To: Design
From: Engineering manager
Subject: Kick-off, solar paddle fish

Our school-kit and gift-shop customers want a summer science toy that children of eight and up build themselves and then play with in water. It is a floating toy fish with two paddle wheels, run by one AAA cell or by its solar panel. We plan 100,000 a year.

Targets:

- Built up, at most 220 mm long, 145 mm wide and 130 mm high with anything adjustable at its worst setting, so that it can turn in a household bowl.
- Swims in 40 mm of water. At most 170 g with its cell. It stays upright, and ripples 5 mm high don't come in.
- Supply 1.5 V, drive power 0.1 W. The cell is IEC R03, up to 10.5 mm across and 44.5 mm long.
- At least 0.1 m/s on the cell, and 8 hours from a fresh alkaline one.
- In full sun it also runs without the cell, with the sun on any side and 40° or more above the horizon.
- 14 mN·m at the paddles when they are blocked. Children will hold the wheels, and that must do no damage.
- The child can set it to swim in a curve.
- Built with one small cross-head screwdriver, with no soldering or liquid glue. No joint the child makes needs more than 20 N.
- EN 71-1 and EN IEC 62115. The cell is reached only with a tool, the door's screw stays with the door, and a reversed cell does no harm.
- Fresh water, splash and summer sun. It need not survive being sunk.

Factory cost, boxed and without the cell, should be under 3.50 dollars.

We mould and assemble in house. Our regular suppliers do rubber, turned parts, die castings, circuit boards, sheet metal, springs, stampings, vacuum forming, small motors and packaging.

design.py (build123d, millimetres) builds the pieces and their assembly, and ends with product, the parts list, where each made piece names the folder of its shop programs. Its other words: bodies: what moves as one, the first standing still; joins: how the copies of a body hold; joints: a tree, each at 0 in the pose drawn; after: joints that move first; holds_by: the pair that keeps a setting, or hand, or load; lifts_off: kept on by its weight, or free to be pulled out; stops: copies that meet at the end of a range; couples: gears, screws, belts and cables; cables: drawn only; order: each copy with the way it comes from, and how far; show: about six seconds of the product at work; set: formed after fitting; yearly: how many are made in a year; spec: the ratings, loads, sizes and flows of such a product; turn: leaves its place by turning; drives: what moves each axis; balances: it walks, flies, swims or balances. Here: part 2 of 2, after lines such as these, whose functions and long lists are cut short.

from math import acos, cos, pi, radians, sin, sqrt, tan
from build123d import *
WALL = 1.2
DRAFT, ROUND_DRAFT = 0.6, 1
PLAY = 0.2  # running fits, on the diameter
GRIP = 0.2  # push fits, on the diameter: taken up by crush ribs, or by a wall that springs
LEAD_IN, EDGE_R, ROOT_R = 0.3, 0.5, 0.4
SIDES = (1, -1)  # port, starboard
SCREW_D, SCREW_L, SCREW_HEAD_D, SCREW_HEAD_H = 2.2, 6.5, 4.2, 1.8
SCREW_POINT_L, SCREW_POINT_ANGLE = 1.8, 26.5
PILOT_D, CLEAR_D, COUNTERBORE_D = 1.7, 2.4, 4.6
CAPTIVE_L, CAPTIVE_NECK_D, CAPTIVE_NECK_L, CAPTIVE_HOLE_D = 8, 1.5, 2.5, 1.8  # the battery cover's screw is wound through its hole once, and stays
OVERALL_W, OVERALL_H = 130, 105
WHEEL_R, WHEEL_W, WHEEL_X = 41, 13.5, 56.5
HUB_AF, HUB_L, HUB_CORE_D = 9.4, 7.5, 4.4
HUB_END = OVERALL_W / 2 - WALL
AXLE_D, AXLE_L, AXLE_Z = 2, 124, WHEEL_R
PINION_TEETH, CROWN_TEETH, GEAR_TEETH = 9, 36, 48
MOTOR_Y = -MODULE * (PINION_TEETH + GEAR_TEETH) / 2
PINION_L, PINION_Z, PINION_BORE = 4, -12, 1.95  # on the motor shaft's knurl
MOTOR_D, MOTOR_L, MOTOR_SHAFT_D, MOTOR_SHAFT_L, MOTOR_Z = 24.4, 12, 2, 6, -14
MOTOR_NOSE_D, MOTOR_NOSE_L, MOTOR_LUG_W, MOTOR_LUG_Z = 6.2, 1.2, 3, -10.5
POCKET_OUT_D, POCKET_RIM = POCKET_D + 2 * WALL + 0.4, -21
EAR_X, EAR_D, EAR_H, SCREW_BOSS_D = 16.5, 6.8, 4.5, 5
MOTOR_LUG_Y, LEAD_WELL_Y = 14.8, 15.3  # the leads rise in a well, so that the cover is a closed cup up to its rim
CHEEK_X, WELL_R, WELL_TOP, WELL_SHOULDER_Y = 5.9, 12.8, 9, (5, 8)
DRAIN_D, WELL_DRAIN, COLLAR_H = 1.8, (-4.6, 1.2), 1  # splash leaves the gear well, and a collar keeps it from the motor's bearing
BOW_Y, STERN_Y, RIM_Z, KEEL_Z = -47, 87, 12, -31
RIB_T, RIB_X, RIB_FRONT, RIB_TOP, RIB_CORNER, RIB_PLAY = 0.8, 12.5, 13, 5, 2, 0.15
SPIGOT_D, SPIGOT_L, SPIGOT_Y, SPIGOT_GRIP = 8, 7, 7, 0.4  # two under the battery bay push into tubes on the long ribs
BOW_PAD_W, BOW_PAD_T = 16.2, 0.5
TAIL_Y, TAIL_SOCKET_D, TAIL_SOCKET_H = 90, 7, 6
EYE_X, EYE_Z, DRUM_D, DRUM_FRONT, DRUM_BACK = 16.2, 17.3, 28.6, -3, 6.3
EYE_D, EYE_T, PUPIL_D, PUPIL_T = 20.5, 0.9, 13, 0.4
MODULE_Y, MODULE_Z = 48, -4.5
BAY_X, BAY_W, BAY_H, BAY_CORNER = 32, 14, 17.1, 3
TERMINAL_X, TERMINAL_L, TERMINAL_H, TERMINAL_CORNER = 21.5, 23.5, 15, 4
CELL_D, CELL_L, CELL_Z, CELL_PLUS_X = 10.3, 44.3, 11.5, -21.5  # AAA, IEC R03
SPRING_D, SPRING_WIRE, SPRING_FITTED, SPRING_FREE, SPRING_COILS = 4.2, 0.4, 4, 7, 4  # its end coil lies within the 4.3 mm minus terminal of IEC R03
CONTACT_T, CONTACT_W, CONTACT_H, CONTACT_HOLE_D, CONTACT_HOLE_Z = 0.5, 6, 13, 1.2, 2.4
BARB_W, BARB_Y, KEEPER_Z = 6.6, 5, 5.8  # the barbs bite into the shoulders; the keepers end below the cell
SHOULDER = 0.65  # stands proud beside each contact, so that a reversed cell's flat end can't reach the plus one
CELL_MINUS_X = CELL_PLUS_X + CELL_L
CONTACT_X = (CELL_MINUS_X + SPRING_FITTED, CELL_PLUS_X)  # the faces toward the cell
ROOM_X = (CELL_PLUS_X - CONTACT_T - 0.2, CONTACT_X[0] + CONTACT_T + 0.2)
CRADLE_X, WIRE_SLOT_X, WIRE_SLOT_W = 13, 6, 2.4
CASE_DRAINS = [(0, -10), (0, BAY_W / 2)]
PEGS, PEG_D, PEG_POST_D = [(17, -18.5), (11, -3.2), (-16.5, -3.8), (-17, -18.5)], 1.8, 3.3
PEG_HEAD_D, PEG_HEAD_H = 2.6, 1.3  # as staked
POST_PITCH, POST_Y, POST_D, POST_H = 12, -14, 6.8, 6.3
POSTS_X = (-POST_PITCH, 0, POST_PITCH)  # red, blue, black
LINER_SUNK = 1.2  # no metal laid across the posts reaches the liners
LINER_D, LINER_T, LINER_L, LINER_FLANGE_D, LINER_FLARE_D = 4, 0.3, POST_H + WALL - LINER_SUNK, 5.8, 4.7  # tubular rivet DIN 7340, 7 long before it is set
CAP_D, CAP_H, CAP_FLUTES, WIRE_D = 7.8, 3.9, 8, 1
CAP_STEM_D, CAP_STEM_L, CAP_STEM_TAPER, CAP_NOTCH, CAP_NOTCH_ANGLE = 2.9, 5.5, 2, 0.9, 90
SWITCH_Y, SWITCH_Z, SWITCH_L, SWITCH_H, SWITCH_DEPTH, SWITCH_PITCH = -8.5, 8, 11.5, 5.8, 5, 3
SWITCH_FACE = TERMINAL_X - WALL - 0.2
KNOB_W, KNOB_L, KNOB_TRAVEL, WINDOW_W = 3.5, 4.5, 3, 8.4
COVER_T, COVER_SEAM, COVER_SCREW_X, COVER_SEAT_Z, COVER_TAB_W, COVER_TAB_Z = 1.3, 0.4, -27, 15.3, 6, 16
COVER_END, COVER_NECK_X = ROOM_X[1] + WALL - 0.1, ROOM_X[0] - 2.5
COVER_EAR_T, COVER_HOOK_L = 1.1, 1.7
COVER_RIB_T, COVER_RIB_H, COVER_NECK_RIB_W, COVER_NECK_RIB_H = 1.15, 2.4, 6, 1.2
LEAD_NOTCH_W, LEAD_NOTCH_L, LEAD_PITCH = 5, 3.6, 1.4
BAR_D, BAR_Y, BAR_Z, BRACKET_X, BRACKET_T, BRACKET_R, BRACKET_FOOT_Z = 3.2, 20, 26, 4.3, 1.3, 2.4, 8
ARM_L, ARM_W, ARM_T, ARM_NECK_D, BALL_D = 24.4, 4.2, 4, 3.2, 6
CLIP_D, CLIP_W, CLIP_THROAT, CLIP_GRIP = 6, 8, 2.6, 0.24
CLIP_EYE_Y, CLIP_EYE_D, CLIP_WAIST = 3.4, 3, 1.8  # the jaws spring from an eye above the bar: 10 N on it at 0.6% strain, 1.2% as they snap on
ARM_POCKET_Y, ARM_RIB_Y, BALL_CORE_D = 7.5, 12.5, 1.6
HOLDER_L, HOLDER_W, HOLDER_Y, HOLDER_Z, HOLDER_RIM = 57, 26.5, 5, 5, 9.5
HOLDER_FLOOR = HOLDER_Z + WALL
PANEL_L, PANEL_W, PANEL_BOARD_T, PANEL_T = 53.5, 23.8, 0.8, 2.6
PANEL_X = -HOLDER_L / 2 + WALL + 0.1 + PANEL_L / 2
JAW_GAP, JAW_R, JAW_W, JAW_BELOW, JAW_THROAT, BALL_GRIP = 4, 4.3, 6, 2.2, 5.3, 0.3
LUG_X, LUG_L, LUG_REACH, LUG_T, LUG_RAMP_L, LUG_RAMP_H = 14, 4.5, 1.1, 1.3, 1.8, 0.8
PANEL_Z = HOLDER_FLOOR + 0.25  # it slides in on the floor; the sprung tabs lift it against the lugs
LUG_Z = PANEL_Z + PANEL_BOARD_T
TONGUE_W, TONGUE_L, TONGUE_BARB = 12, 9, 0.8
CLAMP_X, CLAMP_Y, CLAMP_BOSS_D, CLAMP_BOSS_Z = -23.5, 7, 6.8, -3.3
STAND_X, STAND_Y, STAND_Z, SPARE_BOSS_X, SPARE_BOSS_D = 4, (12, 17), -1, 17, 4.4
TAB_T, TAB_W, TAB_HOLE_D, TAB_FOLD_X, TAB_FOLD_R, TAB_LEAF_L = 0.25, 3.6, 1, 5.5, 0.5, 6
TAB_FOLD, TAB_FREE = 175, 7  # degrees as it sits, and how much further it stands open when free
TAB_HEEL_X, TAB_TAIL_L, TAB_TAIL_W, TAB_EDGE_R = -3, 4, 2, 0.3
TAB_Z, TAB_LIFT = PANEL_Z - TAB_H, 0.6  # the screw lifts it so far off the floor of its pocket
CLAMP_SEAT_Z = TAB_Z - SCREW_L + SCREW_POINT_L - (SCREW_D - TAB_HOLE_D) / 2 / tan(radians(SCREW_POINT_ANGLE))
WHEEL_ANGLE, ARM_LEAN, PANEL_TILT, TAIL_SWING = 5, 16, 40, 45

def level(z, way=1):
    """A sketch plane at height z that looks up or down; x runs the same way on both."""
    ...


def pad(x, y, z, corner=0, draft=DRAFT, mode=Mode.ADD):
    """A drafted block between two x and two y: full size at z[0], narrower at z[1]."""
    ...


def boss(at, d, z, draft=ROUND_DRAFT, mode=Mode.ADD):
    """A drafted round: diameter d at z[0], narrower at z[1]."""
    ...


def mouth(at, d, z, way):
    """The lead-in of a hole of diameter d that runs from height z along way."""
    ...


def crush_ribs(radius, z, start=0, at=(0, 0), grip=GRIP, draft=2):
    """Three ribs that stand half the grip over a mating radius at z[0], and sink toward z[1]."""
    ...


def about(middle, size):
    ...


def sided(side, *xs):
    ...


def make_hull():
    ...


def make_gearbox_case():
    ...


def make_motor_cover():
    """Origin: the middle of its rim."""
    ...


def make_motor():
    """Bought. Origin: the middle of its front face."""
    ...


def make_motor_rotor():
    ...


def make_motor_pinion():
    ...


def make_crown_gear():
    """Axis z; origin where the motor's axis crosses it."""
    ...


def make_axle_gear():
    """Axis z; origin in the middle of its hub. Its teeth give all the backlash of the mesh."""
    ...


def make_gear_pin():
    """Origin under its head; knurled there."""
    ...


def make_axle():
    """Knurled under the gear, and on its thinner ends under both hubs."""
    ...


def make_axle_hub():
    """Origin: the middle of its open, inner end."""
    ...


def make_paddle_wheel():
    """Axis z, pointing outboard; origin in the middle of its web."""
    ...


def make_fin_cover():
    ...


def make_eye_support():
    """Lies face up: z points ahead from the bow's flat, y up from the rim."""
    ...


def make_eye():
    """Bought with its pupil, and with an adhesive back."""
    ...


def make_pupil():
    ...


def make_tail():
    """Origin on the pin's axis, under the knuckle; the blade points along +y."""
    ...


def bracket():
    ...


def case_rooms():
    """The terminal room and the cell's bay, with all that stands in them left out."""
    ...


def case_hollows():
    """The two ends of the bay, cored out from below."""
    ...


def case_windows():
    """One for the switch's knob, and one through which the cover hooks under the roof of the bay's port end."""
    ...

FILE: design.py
def make_battery_case(staked=True):
    """As it leaves the mould, its four pegs stand plain; they are staked over the lid."""
    middle, top = BAY_W / 2, BAY_H + COVER_T
    with BuildPart() as case:
        # The bay's two ends stand flush with its cover
        for end in (0, top):
            pad(about(0, 2 * BAY_X), (0, BAY_W), (TERMINAL_H, end), corner=BAY_CORNER)
        pad((COVER_NECK_X - COVER_SEAM, COVER_END + COVER_SEAM + 0.02), about(middle, 2 * BAY_W), (top, BAY_H), mode=Mode.SUBTRACT)
        pad(about(0, 2 * TERMINAL_X), (-TERMINAL_L, middle), (TERMINAL_H, 0), corner=TERMINAL_CORNER)
        chamfer(case.faces().sort_by(Axis.Z)[0].edges(), LEAD_IN)
        for at in ((side * RIB_X, SPIGOT_Y) for side in SIDES):
            boss(at, SPIGOT_D - PLAY / 2, (0, -SPIGOT_L), draft=DRAFT)
            chamfer(case.edges(Select.LAST).sort_by(Axis.Z)[0], LEAD_IN)
            crush_ribs(SPIGOT_D / 2, (0, 0.6 - SPIGOT_L), 90, at, SPIGOT_GRIP, DRAFT)
            boss(at, SPIGOT_D - 2 * WALL, (-SPIGOT_L, 0), mode=Mode.SUBTRACT)
        # Hinge bar between its cheeks
        add(bracket())
        with BuildSketch(Plane.YZ):
            with Locations((BAR_Y, BAR_Z)):
                Circle(BAR_D / 2)
        extrude(amount=BRACKET_X + BRACKET_T / 2, both=True)
        add(case_rooms(), mode=Mode.SUBTRACT)
        add(case_hollows(), mode=Mode.SUBTRACT)
        for at in CASE_DRAINS:
            boss(at, DRAIN_D, (0, WALL), draft=0, mode=Mode.SUBTRACT)
        for at in PEGS:
            boss(at, PEG_D, (TERMINAL_H - WALL, TERMINAL_H), draft=0)
            d = PEG_HEAD_D if staked else PEG_D
            boss(at, d, (TERMINAL_H, TERMINAL_H + PEG_HEAD_H * (PEG_HEAD_D / d) ** 2))
        add(case_windows(), mode=Mode.SUBTRACT)
        # Recess and pilot hole for the cover's screw
        boss((COVER_SCREW_X, middle), EAR_D + 0.6, (top, COVER_SEAT_Z), mode=Mode.SUBTRACT)
        pad((COVER_SCREW_X, ROOM_X[0] + 1), about(middle, EAR_D + 0.3), (top, COVER_SEAT_Z), mode=Mode.SUBTRACT)
        boss((COVER_SCREW_X, middle), PILOT_D, (COVER_SEAT_Z, COVER_SEAT_Z - CAPTIVE_L + 0.4), draft=0, mode=Mode.SUBTRACT)
        mouth((COVER_SCREW_X, middle), PILOT_D, COVER_SEAT_Z, -1)
    return case.part


def make_terminal_lid():
    """Origin on its top face, over the front of the bay."""
    with BuildPart() as lid:
        pad(about(0, 2 * (TERMINAL_X - WALL - 0.1)), (WALL + 0.1 - TERMINAL_L, -0.1), (0, -WALL), corner=TERMINAL_CORNER - WALL)
        # The tongue closes the window and holds the switch down
        pad((SWITCH_FACE - 1, TERMINAL_X), about(SWITCH_Y, WINDOW_W - PLAY), (0, SWITCH_Z + SWITCH_H / 2 - TERMINAL_H))
        for x in POSTS_X:
            boss((x, POST_Y), POST_D, (0, POST_H))
            boss((x, POST_Y), LINER_D + 1.5 * PLAY, (-WALL, POST_H), draft=DRAFT, mode=Mode.SUBTRACT)
            boss((x, POST_Y), LINER_FLARE_D + PLAY, (POST_H, POST_H - LINER_SUNK), mode=Mode.SUBTRACT)
        for at in PEGS:
            boss(at, PEG_D + PLAY, (0, -WALL), draft=0, mode=Mode.SUBTRACT)
        # The module's three leads come up through this notch
        pad(about(0, LEAD_NOTCH_W), (-TERMINAL_L, LEAD_NOTCH_L - TERMINAL_L), (-WALL, 0), corner=0.8, mode=Mode.SUBTRACT)
    return lid.part


def make_terminal_liner():
    """Bought; it goes in from under the lid and is flared in the top of its post. Origin under the flare."""
    with BuildPart() as liner:
        boss((0, 0), LINER_D, (0, -LINER_L), draft=0)
        boss((0, 0), LINER_FLARE_D, (0, LINER_T), draft=0)
        boss((0, 0), LINER_FLANGE_D, (-LINER_L, -LINER_L - LINER_T), draft=0)
        boss((0, 0), LINER_D - 2 * LINER_T, (LINER_T, -LINER_L - LINER_T), draft=0, mode=Mode.SUBTRACT)
        mouth((0, 0), LINER_D - 2 * LINER_T, LINER_T, -1)
    return liner.part


def cap_notches():
    """They grip the wires' insulation, and keep their tinned ends, 0.4 thick, between the cap's crush ribs."""
    with BuildPart() as notches:
        with BuildSketch():
            with PolarLocations((CAP_STEM_D + CAP_D) / 2 + 0.05, 3, start_angle=CAP_NOTCH_ANGLE):
                Rectangle(CAP_D, WIRE_D)
        extrude(amount=CAP_NOTCH)
    return notches.part


def make_terminal_cap():
    """Origin under its head, which seats on the post."""
    with BuildPart() as cap:
        with BuildSketch():
            Circle(CAP_D / 2)
            with PolarLocations(CAP_D / 2 + 2.5, CAP_FLUTES, start_angle=180 / CAP_FLUTES):
                Circle(3, mode=Mode.SUBTRACT)
        extrude(amount=CAP_H, taper=DRAFT)
        with BuildSketch(Plane.XZ):
            with BuildLine():
                crown = RadiusArc((0, CAP_H), (CAP_D / 2 + 0.2, CAP_H - 1.2), 8)
                Polyline(crown @ 1, (CAP_D / 2 + 0.2, CAP_H + 1), (0, CAP_H + 1), crown @ 0)
            make_face()
        revolve(axis=Axis.Z, mode=Mode.SUBTRACT)
        add(cap_notches(), mode=Mode.SUBTRACT)
        # The tapered stem leaves them 0.45 at its tip, and wedges them into 0.3 at the liner's mouth
        boss((0, 0), CAP_STEM_D, (0, -CAP_STEM_L), draft=CAP_STEM_TAPER)
        chamfer(cap.edges().sort_by(Axis.Z)[0], 0.4)
        crush_ribs(LINER_D / 2 - LINER_T, (0, 0.5 - CAP_STEM_L), CAP_NOTCH_ANGLE + 60, grip=GRIP + 0.05)
    return cap.part


def make_switch():
    """Bought. Origin: the middle of its face; the knob stands along +x."""
    with BuildPart() as switch:
        pad((-SWITCH_DEPTH, 0), about(0, SWITCH_L), about(0, SWITCH_H), draft=0)
        pad((-2.5, -0.5), about(0, KNOB_W + KNOB_TRAVEL + 2), about(0, KNOB_W + 1), draft=0, mode=Mode.SUBTRACT)
        pad((-0.5, 0), about(0, KNOB_W + KNOB_TRAVEL), about(0, KNOB_W + 0.1), draft=0, mode=Mode.SUBTRACT)
        for k in (-1, 0, 1):
            pad((-SWITCH_DEPTH - 3, -SWITCH_DEPTH), about(k * SWITCH_PITCH, 0.5), about(0, 1.5), draft=0)
    return switch.part


def make_switch_knob():
    with BuildPart() as knob:
        pad((-2.48, -0.52), about(0, KNOB_W + 1.5), about(0, KNOB_W + 0.96), draft=0)
        pad((-1, KNOB_L), about(0, KNOB_W), about(0, KNOB_W), draft=0)
    return knob.part


def contact_corners():
    """The x, y and radius of each corner of a cell contact, which stands on y = 0."""
    edge, barb = CONTACT_W / 2, BARB_W / 2
    half = [(edge - 0.2, 0, 0.5), (barb, BARB_Y, 0), (edge, BARB_Y, 0), (edge, CONTACT_H, 1)]
    return half + [(-x, y, r) for x, y, r in reversed(half)]


def contact_outline():
    """The lead is soldered into the hole."""
    with BuildSketch() as outline:
        Polygon(*(corner[:2] for corner in contact_corners()), align=None)
        for x, y, r in contact_corners():
            if r:
                fillet(outline.vertices().sort_by_distance((x, y, 0))[0], r)
        with Locations((0, CONTACT_HOLE_Z)):
            Circle(CONTACT_HOLE_D / 2, mode=Mode.SUBTRACT)
    return outline.sketch


def make_cell_contact():
    with BuildPart() as contact:
        extrude(contact_outline(), amount=CONTACT_T)
    return contact.part


def make_cell_spring():
    with BuildPart() as spring:
        boss((0, 0), SPRING_D, (0, SPRING_FITTED), draft=0)
        boss((0, 0), SPRING_D - 2 * SPRING_WIRE, (0, SPRING_FITTED), draft=0, mode=Mode.SUBTRACT)
    return spring.part


def make_cell():
    with BuildPart() as cell:
        boss((0, 0), CELL_D, (0, CELL_L - 1.2), draft=0)
        chamfer(cell.edges().filter_by(GeomType.CIRCLE), 0.4)
        boss((0, 0), 3.7, (CELL_L - 1.2, CELL_L), draft=0)
    return cell.part


def make_battery_cover():
    """Origin on its underside, over the middle of the bay."""
    seat, hook = COVER_SEAT_Z - BAY_H, COVER_TAB_Z - BAY_H
    with BuildPart() as cover:
        with BuildSketch() as plan:
            half = [(COVER_END, BAY_W / 2), (ROOM_X[0] + 1, BAY_W / 2), (COVER_NECK_X, EAR_D / 2), (COVER_SCREW_X, EAR_D / 2)]
            with BuildLine():
                Polyline(*reversed(half), *((x, -y) for x, y in half))
                ThreePointArc((COVER_SCREW_X, -EAR_D / 2), (COVER_SCREW_X - EAR_D / 2, 0), half[-1])
            make_face()
        extrude(amount=COVER_T)
        fillet(cover.edges().group_by(Axis.Z)[-1], 0.4)
        boss((COVER_SCREW_X, 0), EAR_D, (0, seat))
        pad((COVER_SCREW_X, CELL_PLUS_X + PLAY), about(0, COVER_NECK_RIB_W), (0, -COVER_NECK_RIB_H))
        boss((COVER_SCREW_X, 0), COUNTERBORE_D, (COVER_T, seat + COVER_EAR_T), mode=Mode.SUBTRACT)
        boss((COVER_SCREW_X, 0), CAPTIVE_HOLE_D, (0, seat), draft=0, mode=Mode.SUBTRACT)
        # Hook
        pad((COVER_END - 1, COVER_END), about(0, COVER_TAB_W), (0, hook), draft=0)
        pad((COVER_END - 1, COVER_END + COVER_HOOK_L), about(0, COVER_TAB_W), (COVER_T - WALL - 0.15, hook), draft=0)
        # Two ribs beside the cell locate it in the bay, and keep a prying finger from bowing it off its hook
        outer, clear = BAY_W / 2 - WALL - 0.25, SHOULDER + LEAD_IN
        for side in SIDES:
            pad((CELL_PLUS_X + clear, CONTACT_X[0] - clear), sided(side, outer - COVER_RIB_T, outer), (0, -COVER_RIB_H))
    return cover.part


def make_support_arm():
    """Lies flat: the hinge's axis is z, and the arm points along +y."""
    shank_end = ARM_L - BALL_D / 2 - 1.5
    with BuildPart() as arm:
        for way in SIDES:
            with BuildSketch(level(0, way)):
                with Locations((0, way * CLIP_EYE_Y / 2)):
                    SlotCenterToCenter(CLIP_EYE_Y, CLIP_D, rotation=90)
            extrude(amount=CLIP_W / 2, taper=DRAFT)
            pad(about(0, ARM_T), (CLIP_D / 4, shank_end), (0, way * ARM_W / 2))
        with BuildSketch(Plane.XZ.offset(1 - shank_end)):
            Circle(ARM_NECK_D / 2)
        extrude(amount=shank_end - 1 - ARM_L)
        with Locations((0, ARM_L)):
            Sphere(BALL_D / 2)
        # The clip is tight on the bar and opens away from the arm
        with BuildSketch():
            Circle((BAR_D - CLIP_GRIP) / 2)
            with Locations((0, CLIP_EYE_Y)):
                Circle(CLIP_EYE_D / 2)
            with Locations((0, CLIP_EYE_Y / 2)):
                Rectangle(CLIP_WAIST, CLIP_EYE_Y)
            throat = CLIP_THROAT / 2
            Polygon((throat, 0), (-throat, 0), (-throat, -1.4), (-throat - 1, -CLIP_D / 2), (throat + 1, -CLIP_D / 2), (throat, -1.4), align=None)
        extrude(amount=CLIP_W, both=True, mode=Mode.SUBTRACT)
        for way in SIDES:
            for y in ((ARM_POCKET_Y, ARM_RIB_Y), (ARM_RIB_Y + WALL, shank_end - WALL)):
                pad(about(0, ARM_T - 2 * WALL), y, (way * ARM_W / 2, way * WALL / 2), mode=Mode.SUBTRACT)
            boss((0, ARM_L), BALL_CORE_D, (way * BALL_D / 2, way * WALL / 2), mode=Mode.SUBTRACT)  # cores out the ball
    return arm.part


def lug_places(sunk):
    """The x and y of the five lugs that keep the panel down, each sunk so far into its wall."""
    inner, end = HOLDER_W / 2 - WALL, WALL - HOLDER_L / 2
    sides = [(about(x, LUG_L), [HOLDER_Y + side * y for y in (inner + sunk, inner - LUG_REACH)]) for x in (-LUG_X, LUG_X) for side in SIDES]
    return sides + [((end - sunk, end + LUG_REACH), about(HOLDER_Y, LUG_L))]


def seat_windows(depth):
    """The two openings in the tray through which the ball's seat is moulded, down to that height."""
    with BuildPart() as windows:
        boss((0, 0), BALL_D - BALL_GRIP + 0.26, (HOLDER_FLOOR, depth))
        pad(about(0, 2.6), about(0, 2 * BALL_D), (-JAW_BELOW, HOLDER_FLOOR), mode=Mode.SUBTRACT)
    return windows.part


def tab_pockets():
    """The x, y and z of the two pockets under the panel, into which the lead tabs slide as far as their folds."""
    x = (WALL - HOLDER_L / 2, CLAMP_X + TAB_FOLD_X + TAB_FOLD_R + TAB_T + 0.1)
    return [(x, about(HOLDER_Y + side * CLAMP_Y, TAB_W + 0.4), (HOLDER_FLOOR, TAB_Z - TAB_LIFT)) for side in SIDES]


def make_panel_holder():
    """Origin at the ball's centre; the panel slides in from +x."""
    end, seat_r = HOLDER_L / 2, (BALL_D - BALL_GRIP) / 2
    with BuildPart() as jaws:
        # They wrap round the ball and press it with 7 N, 2 mm off the axis on which it leans
        with BuildSketch(level(HOLDER_Z, -1)):
            for side in SIDES:
                with BuildLine():
                    inner, half = side * (JAW_GAP / 2 - 0.05), JAW_W / 2
                    back = ThreePointArc((side * (JAW_R - 1.1), half), (side * JAW_R, 0), (side * (JAW_R - 1.1), -half))
                    Polyline(back @ 1, (inner, -half), (inner, half), back @ 0)
                make_face()
        extrude(amount=HOLDER_Z + JAW_BELOW, dir=(0, 0, -1), taper=DRAFT)
        boss((0, 0), JAW_THROAT, (-JAW_BELOW, 0), draft=0, mode=Mode.SUBTRACT)
        boss((0, 0), JAW_THROAT + 1.2, (-JAW_BELOW, 1 - JAW_BELOW), draft=35, mode=Mode.SUBTRACT)
        Sphere(seat_r, rotation=(90, 90, 0), mode=Mode.SUBTRACT)
    with BuildPart() as holder:
        pad(about(0, HOLDER_L), about(HOLDER_Y, HOLDER_W), (HOLDER_Z, HOLDER_RIM), corner=0.5)
        pad((WALL - end - 0.05, end + 1), about(HOLDER_Y, HOLDER_W - 2 * WALL + 0.1), (HOLDER_RIM, HOLDER_FLOOR), mode=Mode.SUBTRACT)
        # Lugs, each over the window through which it is moulded
        for x, y in lug_places(0.1):
            pad(x, y, (HOLDER_Z, LUG_Z), draft=0, mode=Mode.SUBTRACT)
            pad(x, y, (LUG_Z, LUG_Z + LUG_T), draft=0)
            # A ramp under its leading edge presses the panel, and the tongue under it, down
            ramp = min(LUG_RAMP_L, (x[1] - x[0]) / 2)
            with BuildSketch(Plane.XZ.offset(-sum(y) / 2)):
                Polygon((x[1] - ramp, LUG_Z), (x[1], LUG_Z), (x[1], LUG_Z + LUG_RAMP_H * ramp / LUG_RAMP_L), align=None)
            extrude(amount=abs(y[1] - y[0]) / 2, both=True, mode=Mode.SUBTRACT)
        # Sprung tongue whose barb clicks behind the panel
        for side in SIDES:
            pad((end - TONGUE_L, end + 1), about(HOLDER_Y + side * (TONGUE_W + 1.5) / 2, 1.5), (HOLDER_FLOOR, HOLDER_Z), corner=0.7, mode=Mode.SUBTRACT)
        with BuildSketch(Plane.XZ.offset(-HOLDER_Y)):
            catch = PANEL_X + PANEL_L / 2 + 0.3
            Polygon((catch, HOLDER_FLOOR), (end - 0.1, HOLDER_FLOOR), (catch + 0.6, HOLDER_FLOOR + TONGUE_BARB), (catch, HOLDER_FLOOR + TONGUE_BARB), align=None)
        extrude(amount=TONGUE_W / 2, both=True)
        # A screw in each boss seats on its head, and its point pins a lead's sprung tab and lifts it against the panel's pad
        for x, y, z in tab_pockets():
            at = (CLAMP_X, sum(y) / 2)
            boss(at, CLAMP_BOSS_D, (HOLDER_Z, CLAMP_BOSS_Z))
            pad((CLAMP_X, x[1] + WALL), about(at[1], y[1] - y[0] + 2 * WALL - 0.2), (HOLDER_Z, z[1] - WALL + 0.2), corner=0.8)
            boss(at, COUNTERBORE_D, (CLAMP_BOSS_Z, CLAMP_SEAT_Z), mode=Mode.SUBTRACT)
            boss(at, PILOT_D + 0.1, (CLAMP_SEAT_Z, HOLDER_FLOOR), draft=DRAFT, mode=Mode.SUBTRACT)
            mouth(at, PILOT_D + 0.1, CLAMP_SEAT_Z, 1)
            pad(x, y, z, draft=0, mode=Mode.SUBTRACT)
            pad((-end - 1, x[0]), y, (HOLDER_Z, PANEL_Z + PLAY), draft=0, mode=Mode.SUBTRACT)
        # Ball socket: two jaws, and a pad on which the ball's top bears
        add(jaws.part)
        pad(about(0, 2), about(0, 3), (HOLDER_Z, BALL_D / 2))
        add(seat_windows(0), mode=Mode.SUBTRACT)
        # Two blades and a spare boss underneath
        for side in SIDES:
            pad(about(side * STAND_X, WALL), STAND_Y, (HOLDER_Z, STAND_Z), corner=0.4)
        boss((SPARE_BOSS_X, HOLDER_Y), SPARE_BOSS_D, (HOLDER_Z, 0))
        boss((SPARE_BOSS_X, HOLDER_Y), SPARE_BOSS_D / 2, (0, HOLDER_Z), mode=Mode.SUBTRACT)
    return holder.part


def make_solar_panel():
    """Bought: cells under a dome of epoxy on a thin board."""
    with BuildPart() as panel:
        pad(about(0, PANEL_L), about(0, PANEL_W), (0, PANEL_BOARD_T), corner=1.5, draft=0)
        pad(about(0, PANEL_L - 2.2), about(0, PANEL_W - 2.2), (PANEL_BOARD_T, PANEL_T), corner=4, draft=55)
        fillet(panel.edges().group_by(Axis.Z)[-1], 3)
    return panel.part


def tab_corners(end):
    """The x, y and radius of each corner of a lead tab that ends at that x. The lead is soldered on the tail, which points along -x."""
    half = [(end, TAB_W / 2), (TAB_HEEL_X, TAB_W / 2), (TAB_HEEL_X, TAB_TAIL_W / 2), (TAB_HEEL_X - TAB_TAIL_L, TAB_TAIL_W / 2)]
    return [(x, y, TAB_EDGE_R) for x, y in half] + [(x, -y, TAB_EDGE_R) for x, y in reversed(half)]


def make_lead_tab():
    with BuildPart() as tab:
        with BuildSketch() as base:
            Polygon(*(corner[:2] for corner in tab_corners(TAB_FOLD_X)), align=None)
            fillet([v for v in base.vertices() if v.X < 0], TAB_EDGE_R)
            Circle(TAB_HOLE_D / 2, mode=Mode.SUBTRACT)
        extrude(amount=TAB_T)
        revolve(tab.faces().sort_by(Axis.X)[-1], Axis((TAB_FOLD_X, 0, TAB_T + TAB_FOLD_R), (0, -1, 0)), TAB_FOLD)
        extrude(tab.faces().filter_by(GeomType.PLANE).sort_by(Axis.Z)[-1], amount=TAB_LEAF_L)
    return tab.part


def tapping_screw(length):
    with BuildPart() as screw:
        boss((0, 0), SCREW_HEAD_D, (0, SCREW_HEAD_H), draft=0)
        fillet(screw.edges().sort_by(Axis.Z)[-1], 0.8)
        boss((0, 0), SCREW_D, (0, SCREW_POINT_L - length), draft=0)
        boss((0, 0), SCREW_D, (SCREW_POINT_L - length, -length), draft=SCREW_POINT_ANGLE)
        for size in ((2.2, 0.5), (0.5, 2.2)):
            pad(about(0, size[0]), about(0, size[1]), (SCREW_HEAD_H, 0.8), draft=0, mode=Mode.SUBTRACT)
    return screw.part


def make_screw():
    return tapping_screw(SCREW_L)


def make_cover_screw():
    """Bought: a captive screw, whose neck turns freely in the battery cover."""
    with BuildPart() as screw:
        add(tapping_screw(CAPTIVE_L))
        boss((0, 0), SCREW_D, (0, -CAPTIVE_NECK_L), draft=0, mode=Mode.SUBTRACT)
        boss((0, 0), CAPTIVE_NECK_D, (0, -CAPTIVE_NECK_L), draft=0)
    return screw.part


# Where the groups stand
AXLE = Pos(0, 0, AXLE_Z)
TO_PORT = Rot(0, 90, 0)
MOTOR = AXLE * Pos(0, MOTOR_Y, MOTOR_Z)
LAYSHAFT = AXLE * Pos(0, MOTOR_Y, 0) * TO_PORT
WHEELS = [AXLE * Rot(WHEEL_ANGLE, 0, 0) * Rot(0, side * 90, 0) for side in SIDES]
FACE = AXLE * Pos(0, BOW_Y - BOW_PAD_T, RIM_Z) * Rot(90, 0, 0)
EYES = [FACE * Pos(side * EYE_X, EYE_Z, -DRUM_FRONT - BOW_PAD_T) for side in SIDES]
TAIL = AXLE * Pos(0, TAIL_Y, RIM_Z)
CASE = AXLE * Pos(0, MODULE_Y, MODULE_Z)
POSTS = [CASE * Pos(x, POST_Y, TERMINAL_H + POST_H) * Rot(0, 0, 0 if x else 180) for x in POSTS_X]  # the middle cap has a notch ahead
SWITCH = CASE * Pos(SWITCH_FACE, SWITCH_Y, SWITCH_Z)
CONTACTS = [CASE * Pos(x, BAY_W / 2, WALL) * Rot(0, 0, side * 90) * Rot(90, 0, 0) for side, x in zip(SIDES, CONTACT_X)]
CELL = CASE * Pos(CELL_MINUS_X, BAY_W / 2, CELL_Z)
HINGE = CASE * Pos(0, BAR_Y, BAR_Z) * Rot(ARM_LEAN, 0, 0)
HOLDER = HINGE * Pos(0, 0, ARM_L) * Rot(PANEL_TILT - ARM_LEAN, 0, 0)
TABS = [HOLDER * Pos(CLAMP_X, HOLDER_Y + side * CLAMP_Y, TAB_Z) for side in SIDES]
HEAD_DOWN = Rot(180, 0, 0)

if __name__ == "__main__":
    wheel, hub, screw, eye, pupil = make_paddle_wheel(), make_axle_hub(), make_screw(), make_eye(), make_pupil()
    liner, cap, contact, tab = make_terminal_liner(), make_terminal_cap(), make_cell_contact(), make_lead_tab()
    assembly = Compound(children=[
        AXLE * make_hull(),  # Hull-1
        AXLE * make_gearbox_case(),  # Gearbox case-1
        MOTOR * make_motor(),  # Motor-1
        MOTOR * make_motor_rotor(),  # Motor rotor-1
        AXLE * Pos(0, MOTOR_Y, PINION_Z) * Rot(0, 0, 180) * make_motor_pinion(),  # Motor pinion-1
        AXLE * Pos(0, MOTOR_Y, POCKET_RIM) * make_motor_cover(),  # Motor cover-1
        *[AXLE * Pos(side * EAR_X, MOTOR_Y, POCKET_RIM - WALL) * HEAD_DOWN * screw for side in SIDES],  # Screw
        LAYSHAFT * Rot(0, 0, 90) * make_crown_gear(),  # Crown gear-1
        LAYSHAFT * Pos(0, 0, CHEEK_X + WALL + 0.07) * make_gear_pin(),  # Gear pin-1
        AXLE * TO_PORT * Rot(0, 0, 180 / GEAR_TEETH) * make_axle_gear(),  # Axle gear-1
        AXLE * TO_PORT * make_axle(),  # Axle-1
        *[place * Pos(0, 0, HUB_END - HUB_L) * hub for place in WHEELS],  # Axle hub
        *[place * Pos(0, 0, WHEEL_X) * wheel for place in WHEELS],  # Paddle wheel
        AXLE * make_fin_cover(),  # Fin cover-1
        FACE * make_eye_support(),  # Eye support-1
        *[place * eye for place in EYES],  # Eye
        *[place * Pos(0, 0, EYE_T) * pupil for place in EYES],  # Pupil
        TAIL * Rot(0, 0, -TAIL_SWING) * make_tail(),  # Tail-1
        CASE * make_battery_case(),  # Battery case-1
        CASE * Pos(0, 0, TERMINAL_H) * make_terminal_lid(),  # Terminal lid-1
        *[place * Pos(0, 0, -LINER_SUNK) * liner for place in POSTS],  # Terminal liner
        *[place * cap for place in POSTS],  # Terminal cap
        SWITCH * make_switch(),  # Switch-1
        SWITCH * Pos(0, KNOB_TRAVEL / 2, 0) * make_switch_knob(),  # Switch knob-1
        *[place * contact for place in CONTACTS],  # Cell contact
        CELL * TO_PORT * make_cell_spring(),  # Cell spring-1
        CELL * Rot(0, -90, 0) * make_cell(),  # Cell-1
        CASE * Pos(0, BAY_W / 2, BAY_H) * make_battery_cover(),  # Battery cover-1
        CASE * Pos(COVER_SCREW_X, BAY_W / 2, COVER_SEAT_Z + COVER_EAR_T) * make_cover_screw(),  # Cover screw-1
        HINGE * Rot(0, 0, 90) * Rot(90, 0, 0) * make_support_arm(),  # Support arm-1
        HOLDER * make_panel_holder(),  # Panel holder-1
        HOLDER * Pos(PANEL_X, HOLDER_Y, PANEL_Z) * make_solar_panel(),  # Solar panel-1
        *[place * tab for place in TABS],  # Lead tab
        *[place * Pos(0, 0, CLAMP_SEAT_Z - TAB_Z) * HEAD_DOWN * screw for place in TABS],  # Screw
    ])


def spot(place, x=0, y=0, z=0):
    """A point of a group, in the product's frame."""
    return [round(v, 3) for v in (place * Pos(x, y, z)).position]


def way(place, x, y, z):
    """A direction of a group, in the product's frame."""
    return [round(v, 5) for v in (place * Pos(x, y, z)).position - place.position]


def made(name, material, finish, **more):
    return {name: {"folder": name.lower().replace(" ", "_"), "material": material, "finish": finish, **more}}


def lead(colour, *stations):
    """An insulated wire through stations of (body, group, point, direction)."""
    return {"d": WIRE_D, "finish": f"{colour} plastic", "through": [[body, spot(place, *at), way(place, *along)] for body, place, at, along in stations]}


def inside(*stations):
    """Stations of (point, direction) that are measured from the battery module."""
    return [("hull", CASE, at, along) for at, along in stations]


def under_cap(post, notch):
    """The end of a wire at a post, in one of its cap's three notches."""
    # Only the insulated part is drawn: the bare end runs on down between the cap's stem and the liner
    angle, reach = radians(CAP_NOTCH_ANGLE + 120 * notch), LINER_D / 2
    return "hull", POSTS[post], (reach * cos(angle), reach * sin(angle), CAP_NOTCH / 2), (-cos(angle), -sin(angle), 0)


def from_contact(side):
    """Along the floor of the bay and through its slot into the terminal room."""
    face = CONTACT_X[SIDES.index(side)]
    return inside(((face, BAY_W / 2, WALL + CONTACT_HOLE_Z), (-side, 0, 0)), ((side * (CRADLE_X - 2), BAY_W / 2, 3.5), (-side, 0, 0)), ((side * WIRE_SLOT_X, 2, 3.5), AHEAD), ((side * WIRE_SLOT_X, -0.5, 3.5), AHEAD))


def switch_pin(k, along):
    return "hull", SWITCH, (-SWITCH_DEPTH - 3, k * SWITCH_PITCH, 0), along


def through_lid(x):
    return inside(((x, (LEAD_NOTCH_L + WALL) / 2 - TERMINAL_L, TERMINAL_H - 3), UP), ((x, (LEAD_NOTCH_L + WALL) / 2 - TERMINAL_L, TERMINAL_H + 1), UP))


def from_motor(side):
    """Up out of the motor cover, aft under the gear well, and up between the gearbox and the battery module."""
    well = [("hull", MOTOR, (side * 0.7, MOTOR_LUG_Y - WIRE_D / 2, z), UP) for z in (MOTOR_LUG_Z + 1, POCKET_RIM - MOTOR_Z)]
    return [*well, ("hull", AXLE, (side * 1.5, 5, -17), AFT), ("hull", AXLE, (side * 6, 20, -7), UP), ("hull", AXLE, (side * 20, 22.5, 11), UP)]


def from_panel(k, y):
    """From a tab into a loop beside the battery module, whose slack lets the panel fold and turn."""
    loop = inside(((-35, y, 15), DOWN), ((-30, y, 0), PORT), ((-25, y, 14), UP))
    return [("panel", TABS[k], (1 + TAB_HEEL_X - TAB_TAIL_L, 0, -WIRE_D / 2), STARBOARD), ("panel", TABS[k], (-11, 0, -6), DOWN), *loop]


ORANGE, GREY, WHITE = "#f59c1a plastic", "#b4b6b8 plastic", "#f4f4f4 plastic"
MOTOR_NAME = "solar DC motor RF-300, 24.4 x 12, knurled 2 mm shaft, 1.5 V 0.1 W, 2400 rpm, 0.9 mNm at stall"
STALL_TORQUE = 0.014  # N m at the axle: 0.9 mN m through 21.3 to 1, at 75%; it runs free at 112 rpm, and paddling takes about 1 mN m
SWITCH_NAME = "slide switch 11.5 x 5.8 x 5, changeover, 3 mm travel, 30 V 0.5 A"
EYE_NAME = "self-adhesive toy eye 20 mm"
UP, DOWN, PORT, STARBOARD, AHEAD, AFT = [0, 0, 1], [0, 0, -1], [1, 0, 0], [-1, 0, 0], [0, -1, 0], [0, 1, 0]

product = {
    "name": "Solar paddle fish ()",
    "yearly": 100000,
    "pieces": {
        **made("Hull", "PP", WHITE),
        **made("Gearbox case", "ABS", GREY),
        **made("Motor cover", "ABS", GREY),
        **made("Motor pinion", "acetal (POM)", WHITE),
        **made("Crown gear", "PA6", WHITE),
        **made("Axle gear", "acetal (POM)", WHITE),
        **made("Gear pin", "stainless steel 304", "stainless steel"),
        **made("Axle", "stainless steel 304", "stainless steel"),
        **made("Axle hub", "ABS", GREY),
        **made("Paddle wheel", "ABS", ORANGE),
        **made("Fin cover", "ABS", ORANGE),
        **made("Eye support", "ABS", ORANGE),
        **made("Tail", "ABS", ORANGE),
        **made("Battery case", "ABS", GREY, set=True),
        **made("Terminal lid", "ABS", GREY),
        **made("Terminal cap", "PP", GREY),
        **made("Battery cover", "ABS", GREY),
        **made("Cell contact", "brass C260", "nickel"),
        **made("Cell spring", "spring steel", "nickel"),
        **made("Support arm", "acetal (POM)", "#8f9498 plastic"),
        **made("Panel holder", "ABS", GREY),
        **made("Lead tab", "phosphor bronze", "tin", flexible=True),
        "Motor": {"bought": MOTOR_NAME, "finish": "zinc steel", "material": "steel", "grams": 15},
        "Motor rotor": {"bought": MOTOR_NAME, "finish": "steel", "material": "steel", "grams": 5},
        "Switch": {"bought": SWITCH_NAME, "finish": "nickel", "material": "steel", "grams": 0.8},
        "Switch knob": {"bought": SWITCH_NAME, "finish": "black plastic", "material": "acetal (POM)", "grams": 0.1},
        "Solar panel": {"bought": "epoxy solar panel 53.5 x 24, 1.5 V 50 mA", "finish": "#2c2e30 plastic", "material": "epoxy", "grams": 4.5},
        "Terminal liner": {"bought": "tubular rivet DIN 7340 A 4 x 0.3 x 7, nickel-plated brass", "finish": "nickel", "material": "brass", "grams": 0.3, "set": True},
        "Eye": {"bought": EYE_NAME, "finish": WHITE, "material": "PS", "grams": 0.3},
        "Pupil": {"bought": EYE_NAME, "finish": "black plastic", "material": "PS", "grams": 0.05},
        "Cell": {"bought": "CELL AAA"},
        "Screw": {"bought": "TAPPING 2.2x6.5"},
        "Cover screw": {"bought": "captive pan-head tapping screw ST2.2 x 8, neck 1.5 x 2.5", "finish": "zinc steel", "material": "steel", "grams": 0.3,
                        "threads": [{"male": True, "d": SCREW_D, "pitch": -0.8, "from": [0, 0, -CAPTIVE_NECK_L], "to": [0, 0, -CAPTIVE_L]}]},
    },
    "bodies": {
        "hull": ["Hull-1"],
        "paddles": ["Axle-1", "Axle gear-1", "Axle hub-1", "Axle hub-2", "Paddle wheel-1", "Paddle wheel-2"],
        "crown": ["Crown gear-1"],
        "rotor": ["Motor rotor-1", "Motor pinion-1"],
        "arm": ["Support arm-1"],
        "panel": ["Panel holder-1", "Solar panel-1", "Lead tab-1", "Lead tab-2", "Screw-3", "Screw-4"],
        "tail": ["Tail-1"],
        "knob": ["Switch knob-1"],
    },
    # Pinion, gear pin, axle gear and hubs sit on knurls; wheels, caps, the motor cover's foot and the module's spigots on crush ribs; the contacts on barbs.
    # The gearbox latches under both notches; the face springs the bow's wall between its legs and clicks under the bow's flat.
    "joins": [
        ["Motor pinion-1", "Motor rotor-1", "press"],
        ["Gear pin-1", "Gearbox case-1", "press"],
        ["Axle gear-1", "Axle-1", "press"],
        *[[f"Axle hub-{k}", "Axle-1", "press"] for k in (1, 2)],
        *[[f"Paddle wheel-{k}", f"Axle hub-{k}", "press"] for k in (1, 2)],
        ["Motor cover-1", "Hull-1", "press"],
        ["Gearbox case-1", "Hull-1", "snap"],
        ["Battery case-1", "Hull-1", "press"],
        ["Fin cover-1", "Gearbox case-1", "snap"],
        ["Eye support-1", "Hull-1", "snap"],
        *[[f"Eye-{k}", "Eye support-1", "glue"] for k in (1, 2)],
        ["Battery case-1", "Terminal lid-1", "stake"],
        *[[f"Terminal liner-{k}", "Terminal lid-1", "stake"] for k in (1, 2, 3)],
        *[[f"Terminal cap-{k}", f"Terminal liner-{k}", "press"] for k in (1, 2, 3)],
        *[[f"Cell contact-{k}", "Battery case-1", "press"] for k in (1, 2)],
        ["Cell spring-1", "Cell contact-1", "solder"],
        ["Solar panel-1", "Panel holder-1", "snap"],
        ["Support arm-1", "Battery case-1", "snap"],
        ["Panel holder-1", "Support arm-1", "snap"],
    ],
    "joints": [
        {"name": "paddles", "type": "hinge", "on": "hull", "moves": "paddles", "at": spot(AXLE), "axis": PORT},
        {"name": "crown", "type": "hinge", "on": "hull", "moves": "crown", "at": spot(LAYSHAFT), "axis": PORT},
        {"name": "rotor", "type": "hinge", "on": "hull", "moves": "rotor", "at": spot(MOTOR), "axis": UP},
        # The arm folds aft until the levelled holder lies on the tail, and forward until the panel meets the terminal caps
        {"name": "arm", "type": "hinge", "on": "hull", "moves": "arm", "at": spot(HINGE), "axis": PORT, "range": [-96, 61], "after": {"panel.lean": -55, "tail": TAIL_SWING},
         "holds_by": ["Support arm-1", "Battery case-1"]},
        {"name": "panel", "type": "ball", "on": "arm", "moves": "panel", "at": spot(HOLDER), "axis": way(HINGE, *UP),
         "range": {"tilt": [-30, 30], "lean": [-55, 55], "turn": [-180, 180]}, "holds_by": ["Panel holder-1", "Support arm-1"]},
        # The tail is kept on by its sprung socket, not by its weight, and pulls out by hand
        {"name": "tail", "type": "hinge", "on": "hull", "moves": "tail", "at": spot(TAIL), "axis": UP, "range": [TAIL_SWING - 108, TAIL_SWING + 108], "holds_by": ["Tail-1", "Hull-1"], "lifts_off": True},
        {"name": "switch", "type": "slide", "on": "hull", "moves": "knob", "at": spot(SWITCH), "axis": AHEAD, "range": [0, KNOB_TRAVEL], "holds_by": ["Switch knob-1", "Switch-1"]},
    ],
    "stops": [{"joint": "switch", "at": at, "between": ["Switch knob-1", "Switch-1"]} for at in (0, KNOB_TRAVEL)],
    "couples": [
        {"follows": "crown", "drive": "paddles", "ratio": -GEAR_TEETH / PINION_TEETH, "between": ["Crown gear-1", "Axle gear-1"]},
        {"follows": "rotor", "drive": "crown", "ratio": -CROWN_TEETH / PINION_TEETH, "between": ["Motor pinion-1", "Crown gear-1"]},
    ],
    "drives": [{"joint": "paddles", "by": ["Motor-1", "Motor rotor-1"], "rated": 0.005, "peak": STALL_TORQUE, "speed": 450, "brake": False}],
    "balances": True,
    # Supply: the AAA cell, 1.5 V, or the panel, 1.5 V and 50 mA. The motor takes 25 mA free, 37 mA paddling and 0.19 A stalled; wires are 28 AWG.
    # Plus is common, on the starboard post (red). The switch joins the motor's minus (port post, black) to the cell's minus when aft,
    # or to the panel's minus (middle post, blue) when forward, which in the shade is off. There is no board, sensor, brake or fuse.
    "cables": [
        lead("red", *from_contact(-1), *inside(((-2.5, -15, 5), AHEAD)), *through_lid(-LEAD_PITCH), under_cap(0, 2)),
        lead("black", *from_contact(1), switch_pin(1, PORT)),
        lead("black", switch_pin(0, STARBOARD), *inside(((3.5, -15, 6), AHEAD)), *through_lid(LEAD_PITCH), under_cap(2, 1)),
        lead("blue", switch_pin(-1, STARBOARD), *inside(((0.5, -16.5, 8), AHEAD)), *through_lid(0), under_cap(1, 0)),
        lead("red", *from_motor(-1), under_cap(0, 1)),
        lead("black", *from_motor(1), under_cap(2, 2)),
        lead("red", *from_panel(0, -7), *inside(((-17, -4, 22), PORT)), under_cap(0, 0)),
        lead("blue", *from_panel(1, -11), *inside(((-14, -7.5, 18), PORT)), under_cap(1, 2)),
    ],
    "order": [
        {"group": "drive", "steps": [
            {"put": ["Gearbox case-1"]},
            {"put": ["Axle gear-1"], "from": UP, "travel": 30},
            {"put": ["Axle-1"], "from": PORT, "travel": 110},
            {"put": ["Crown gear-1"], "path": [[0, -0.9, 0], [0, 0, 25]]},
            {"put": ["Gear pin-1"], "from": PORT, "travel": 30},
            {"put": ["Axle hub-1"], "from": PORT, "travel": 10},
            {"put": ["Axle hub-2"], "from": STARBOARD, "travel": 10},
            {"group": "motor", "steps": [
                {"put": ["Motor-1", "Motor rotor-1"]},
                {"put": ["Motor pinion-1"], "from": UP, "travel": 6}]},
            {"put": ["@motor"], "from": DOWN, "travel": 16},
            {"put": ["Motor cover-1"], "from": DOWN, "travel": 10},
            {"put": ["Screw-1", "Screw-2"], "from": DOWN, "travel": 12}]},
        {"group": "module", "steps": [
            {"put": ["Battery case-1"]},
            {"group": "minus", "steps": [
                {"put": ["Cell contact-1"]},
                {"put": ["Cell spring-1"], "from": STARBOARD, "travel": 5}]},
            {"put": ["@minus"], "from": UP, "travel": 18},
            {"put": ["Cell contact-2"], "from": UP, "travel": 18},
            {"put": ["Switch-1", "Switch knob-1"], "from": UP, "travel": 14},
            {"group": "lid", "steps": [
                {"put": ["Terminal lid-1"]},
                {"put": ["Terminal liner-1", "Terminal liner-2", "Terminal liner-3"], "from": DOWN, "travel": 8}]},
            {"put": ["@lid"], "from": UP, "travel": 8}]},
        {"group": "solar", "steps": [
            {"put": ["Panel holder-1"]},
            {"put": ["Solar panel-1"], "from": PORT, "travel": HOLDER_L},
            {"put": ["Lead tab-1", "Lead tab-2"], "from": STARBOARD, "travel": 10},
            {"put": ["Screw-3", "Screw-4"], "from": way(HOLDER, *DOWN), "travel": 10}]},
        {"put": ["Hull-1"]},
        {"put": ["@drive"], "from": UP, "travel": 45},
        {"put": ["@module"], "from": UP, "travel": 20},
        {"group": "face", "steps": [
            {"put": ["Eye support-1"]},
            {"put": ["Eye-1", "Pupil-1"], "from": AHEAD, "travel": 5},
            {"put": ["Eye-2", "Pupil-2"], "from": AHEAD, "travel": 5}]},
        {"put": ["@face"], "from": UP, "travel": 18},
        {"put": ["Fin cover-1"], "from": UP, "travel": 30},
        {"put": ["Tail-1"], "from": UP, "travel": 35},
        {"put": ["Paddle wheel-1"], "from": PORT, "travel": 16},
        {"put": ["Paddle wheel-2"], "from": STARBOARD, "travel": 16},
        # All leads go into their posts before the cell goes in; the panel waits on its leads, clear of the screwdriver
        {"put": ["Terminal cap-1", "Terminal cap-2", "Terminal cap-3"], "from": UP, "travel": 8},
        {"put": ["Cell-1"], "from": UP, "travel": 14},
        {"put": ["Battery cover-1"], "turn": {"at": spot(CASE, COVER_END, BAY_W / 2, BAY_H), "axis": [0, 1, 0], "angle": 8}, "path": [[-1.9, 0, 0.3], [0, 0, 12]]},
        # The screw is wound through the cover at the factory, and comes with it
        {"put": ["Cover screw-1"], "from": UP, "travel": 10},
        {"put": ["Support arm-1"], "from": way(HINGE, *UP), "travel": 6},
        {"put": ["@solar"], "from": way(HOLDER, *UP), "travel": 8},
    ],
    "show": [
        {"move": {"arm": -35, "panel.lean": -15, "tail": TAIL_SWING}, "seconds": 1},
        {"move": {"switch": KNOB_TRAVEL}, "seconds": 0.4},
        {"move": {"paddles": 720, "tail": TAIL_SWING + 50}, "seconds": 2, "steady": True},
        {"move": {"paddles": 1440, "tail": TAIL_SWING - 60, "panel.turn": 40}, "seconds": 2, "steady": True},
        {"move": {"paddles": 1800, "arm": 0, "panel.lean": 0, "panel.turn": 0, "tail": 0}, "seconds": 1, "steady": True},
    ],
    "spec": {"grams": 130, "size": [OVERALL_W, None, OVERALL_H], "volts": 1.5, "watts": 0.1, "loads": [{"joint": "paddles", "newton_metres": STALL_TORQUE}]},
}
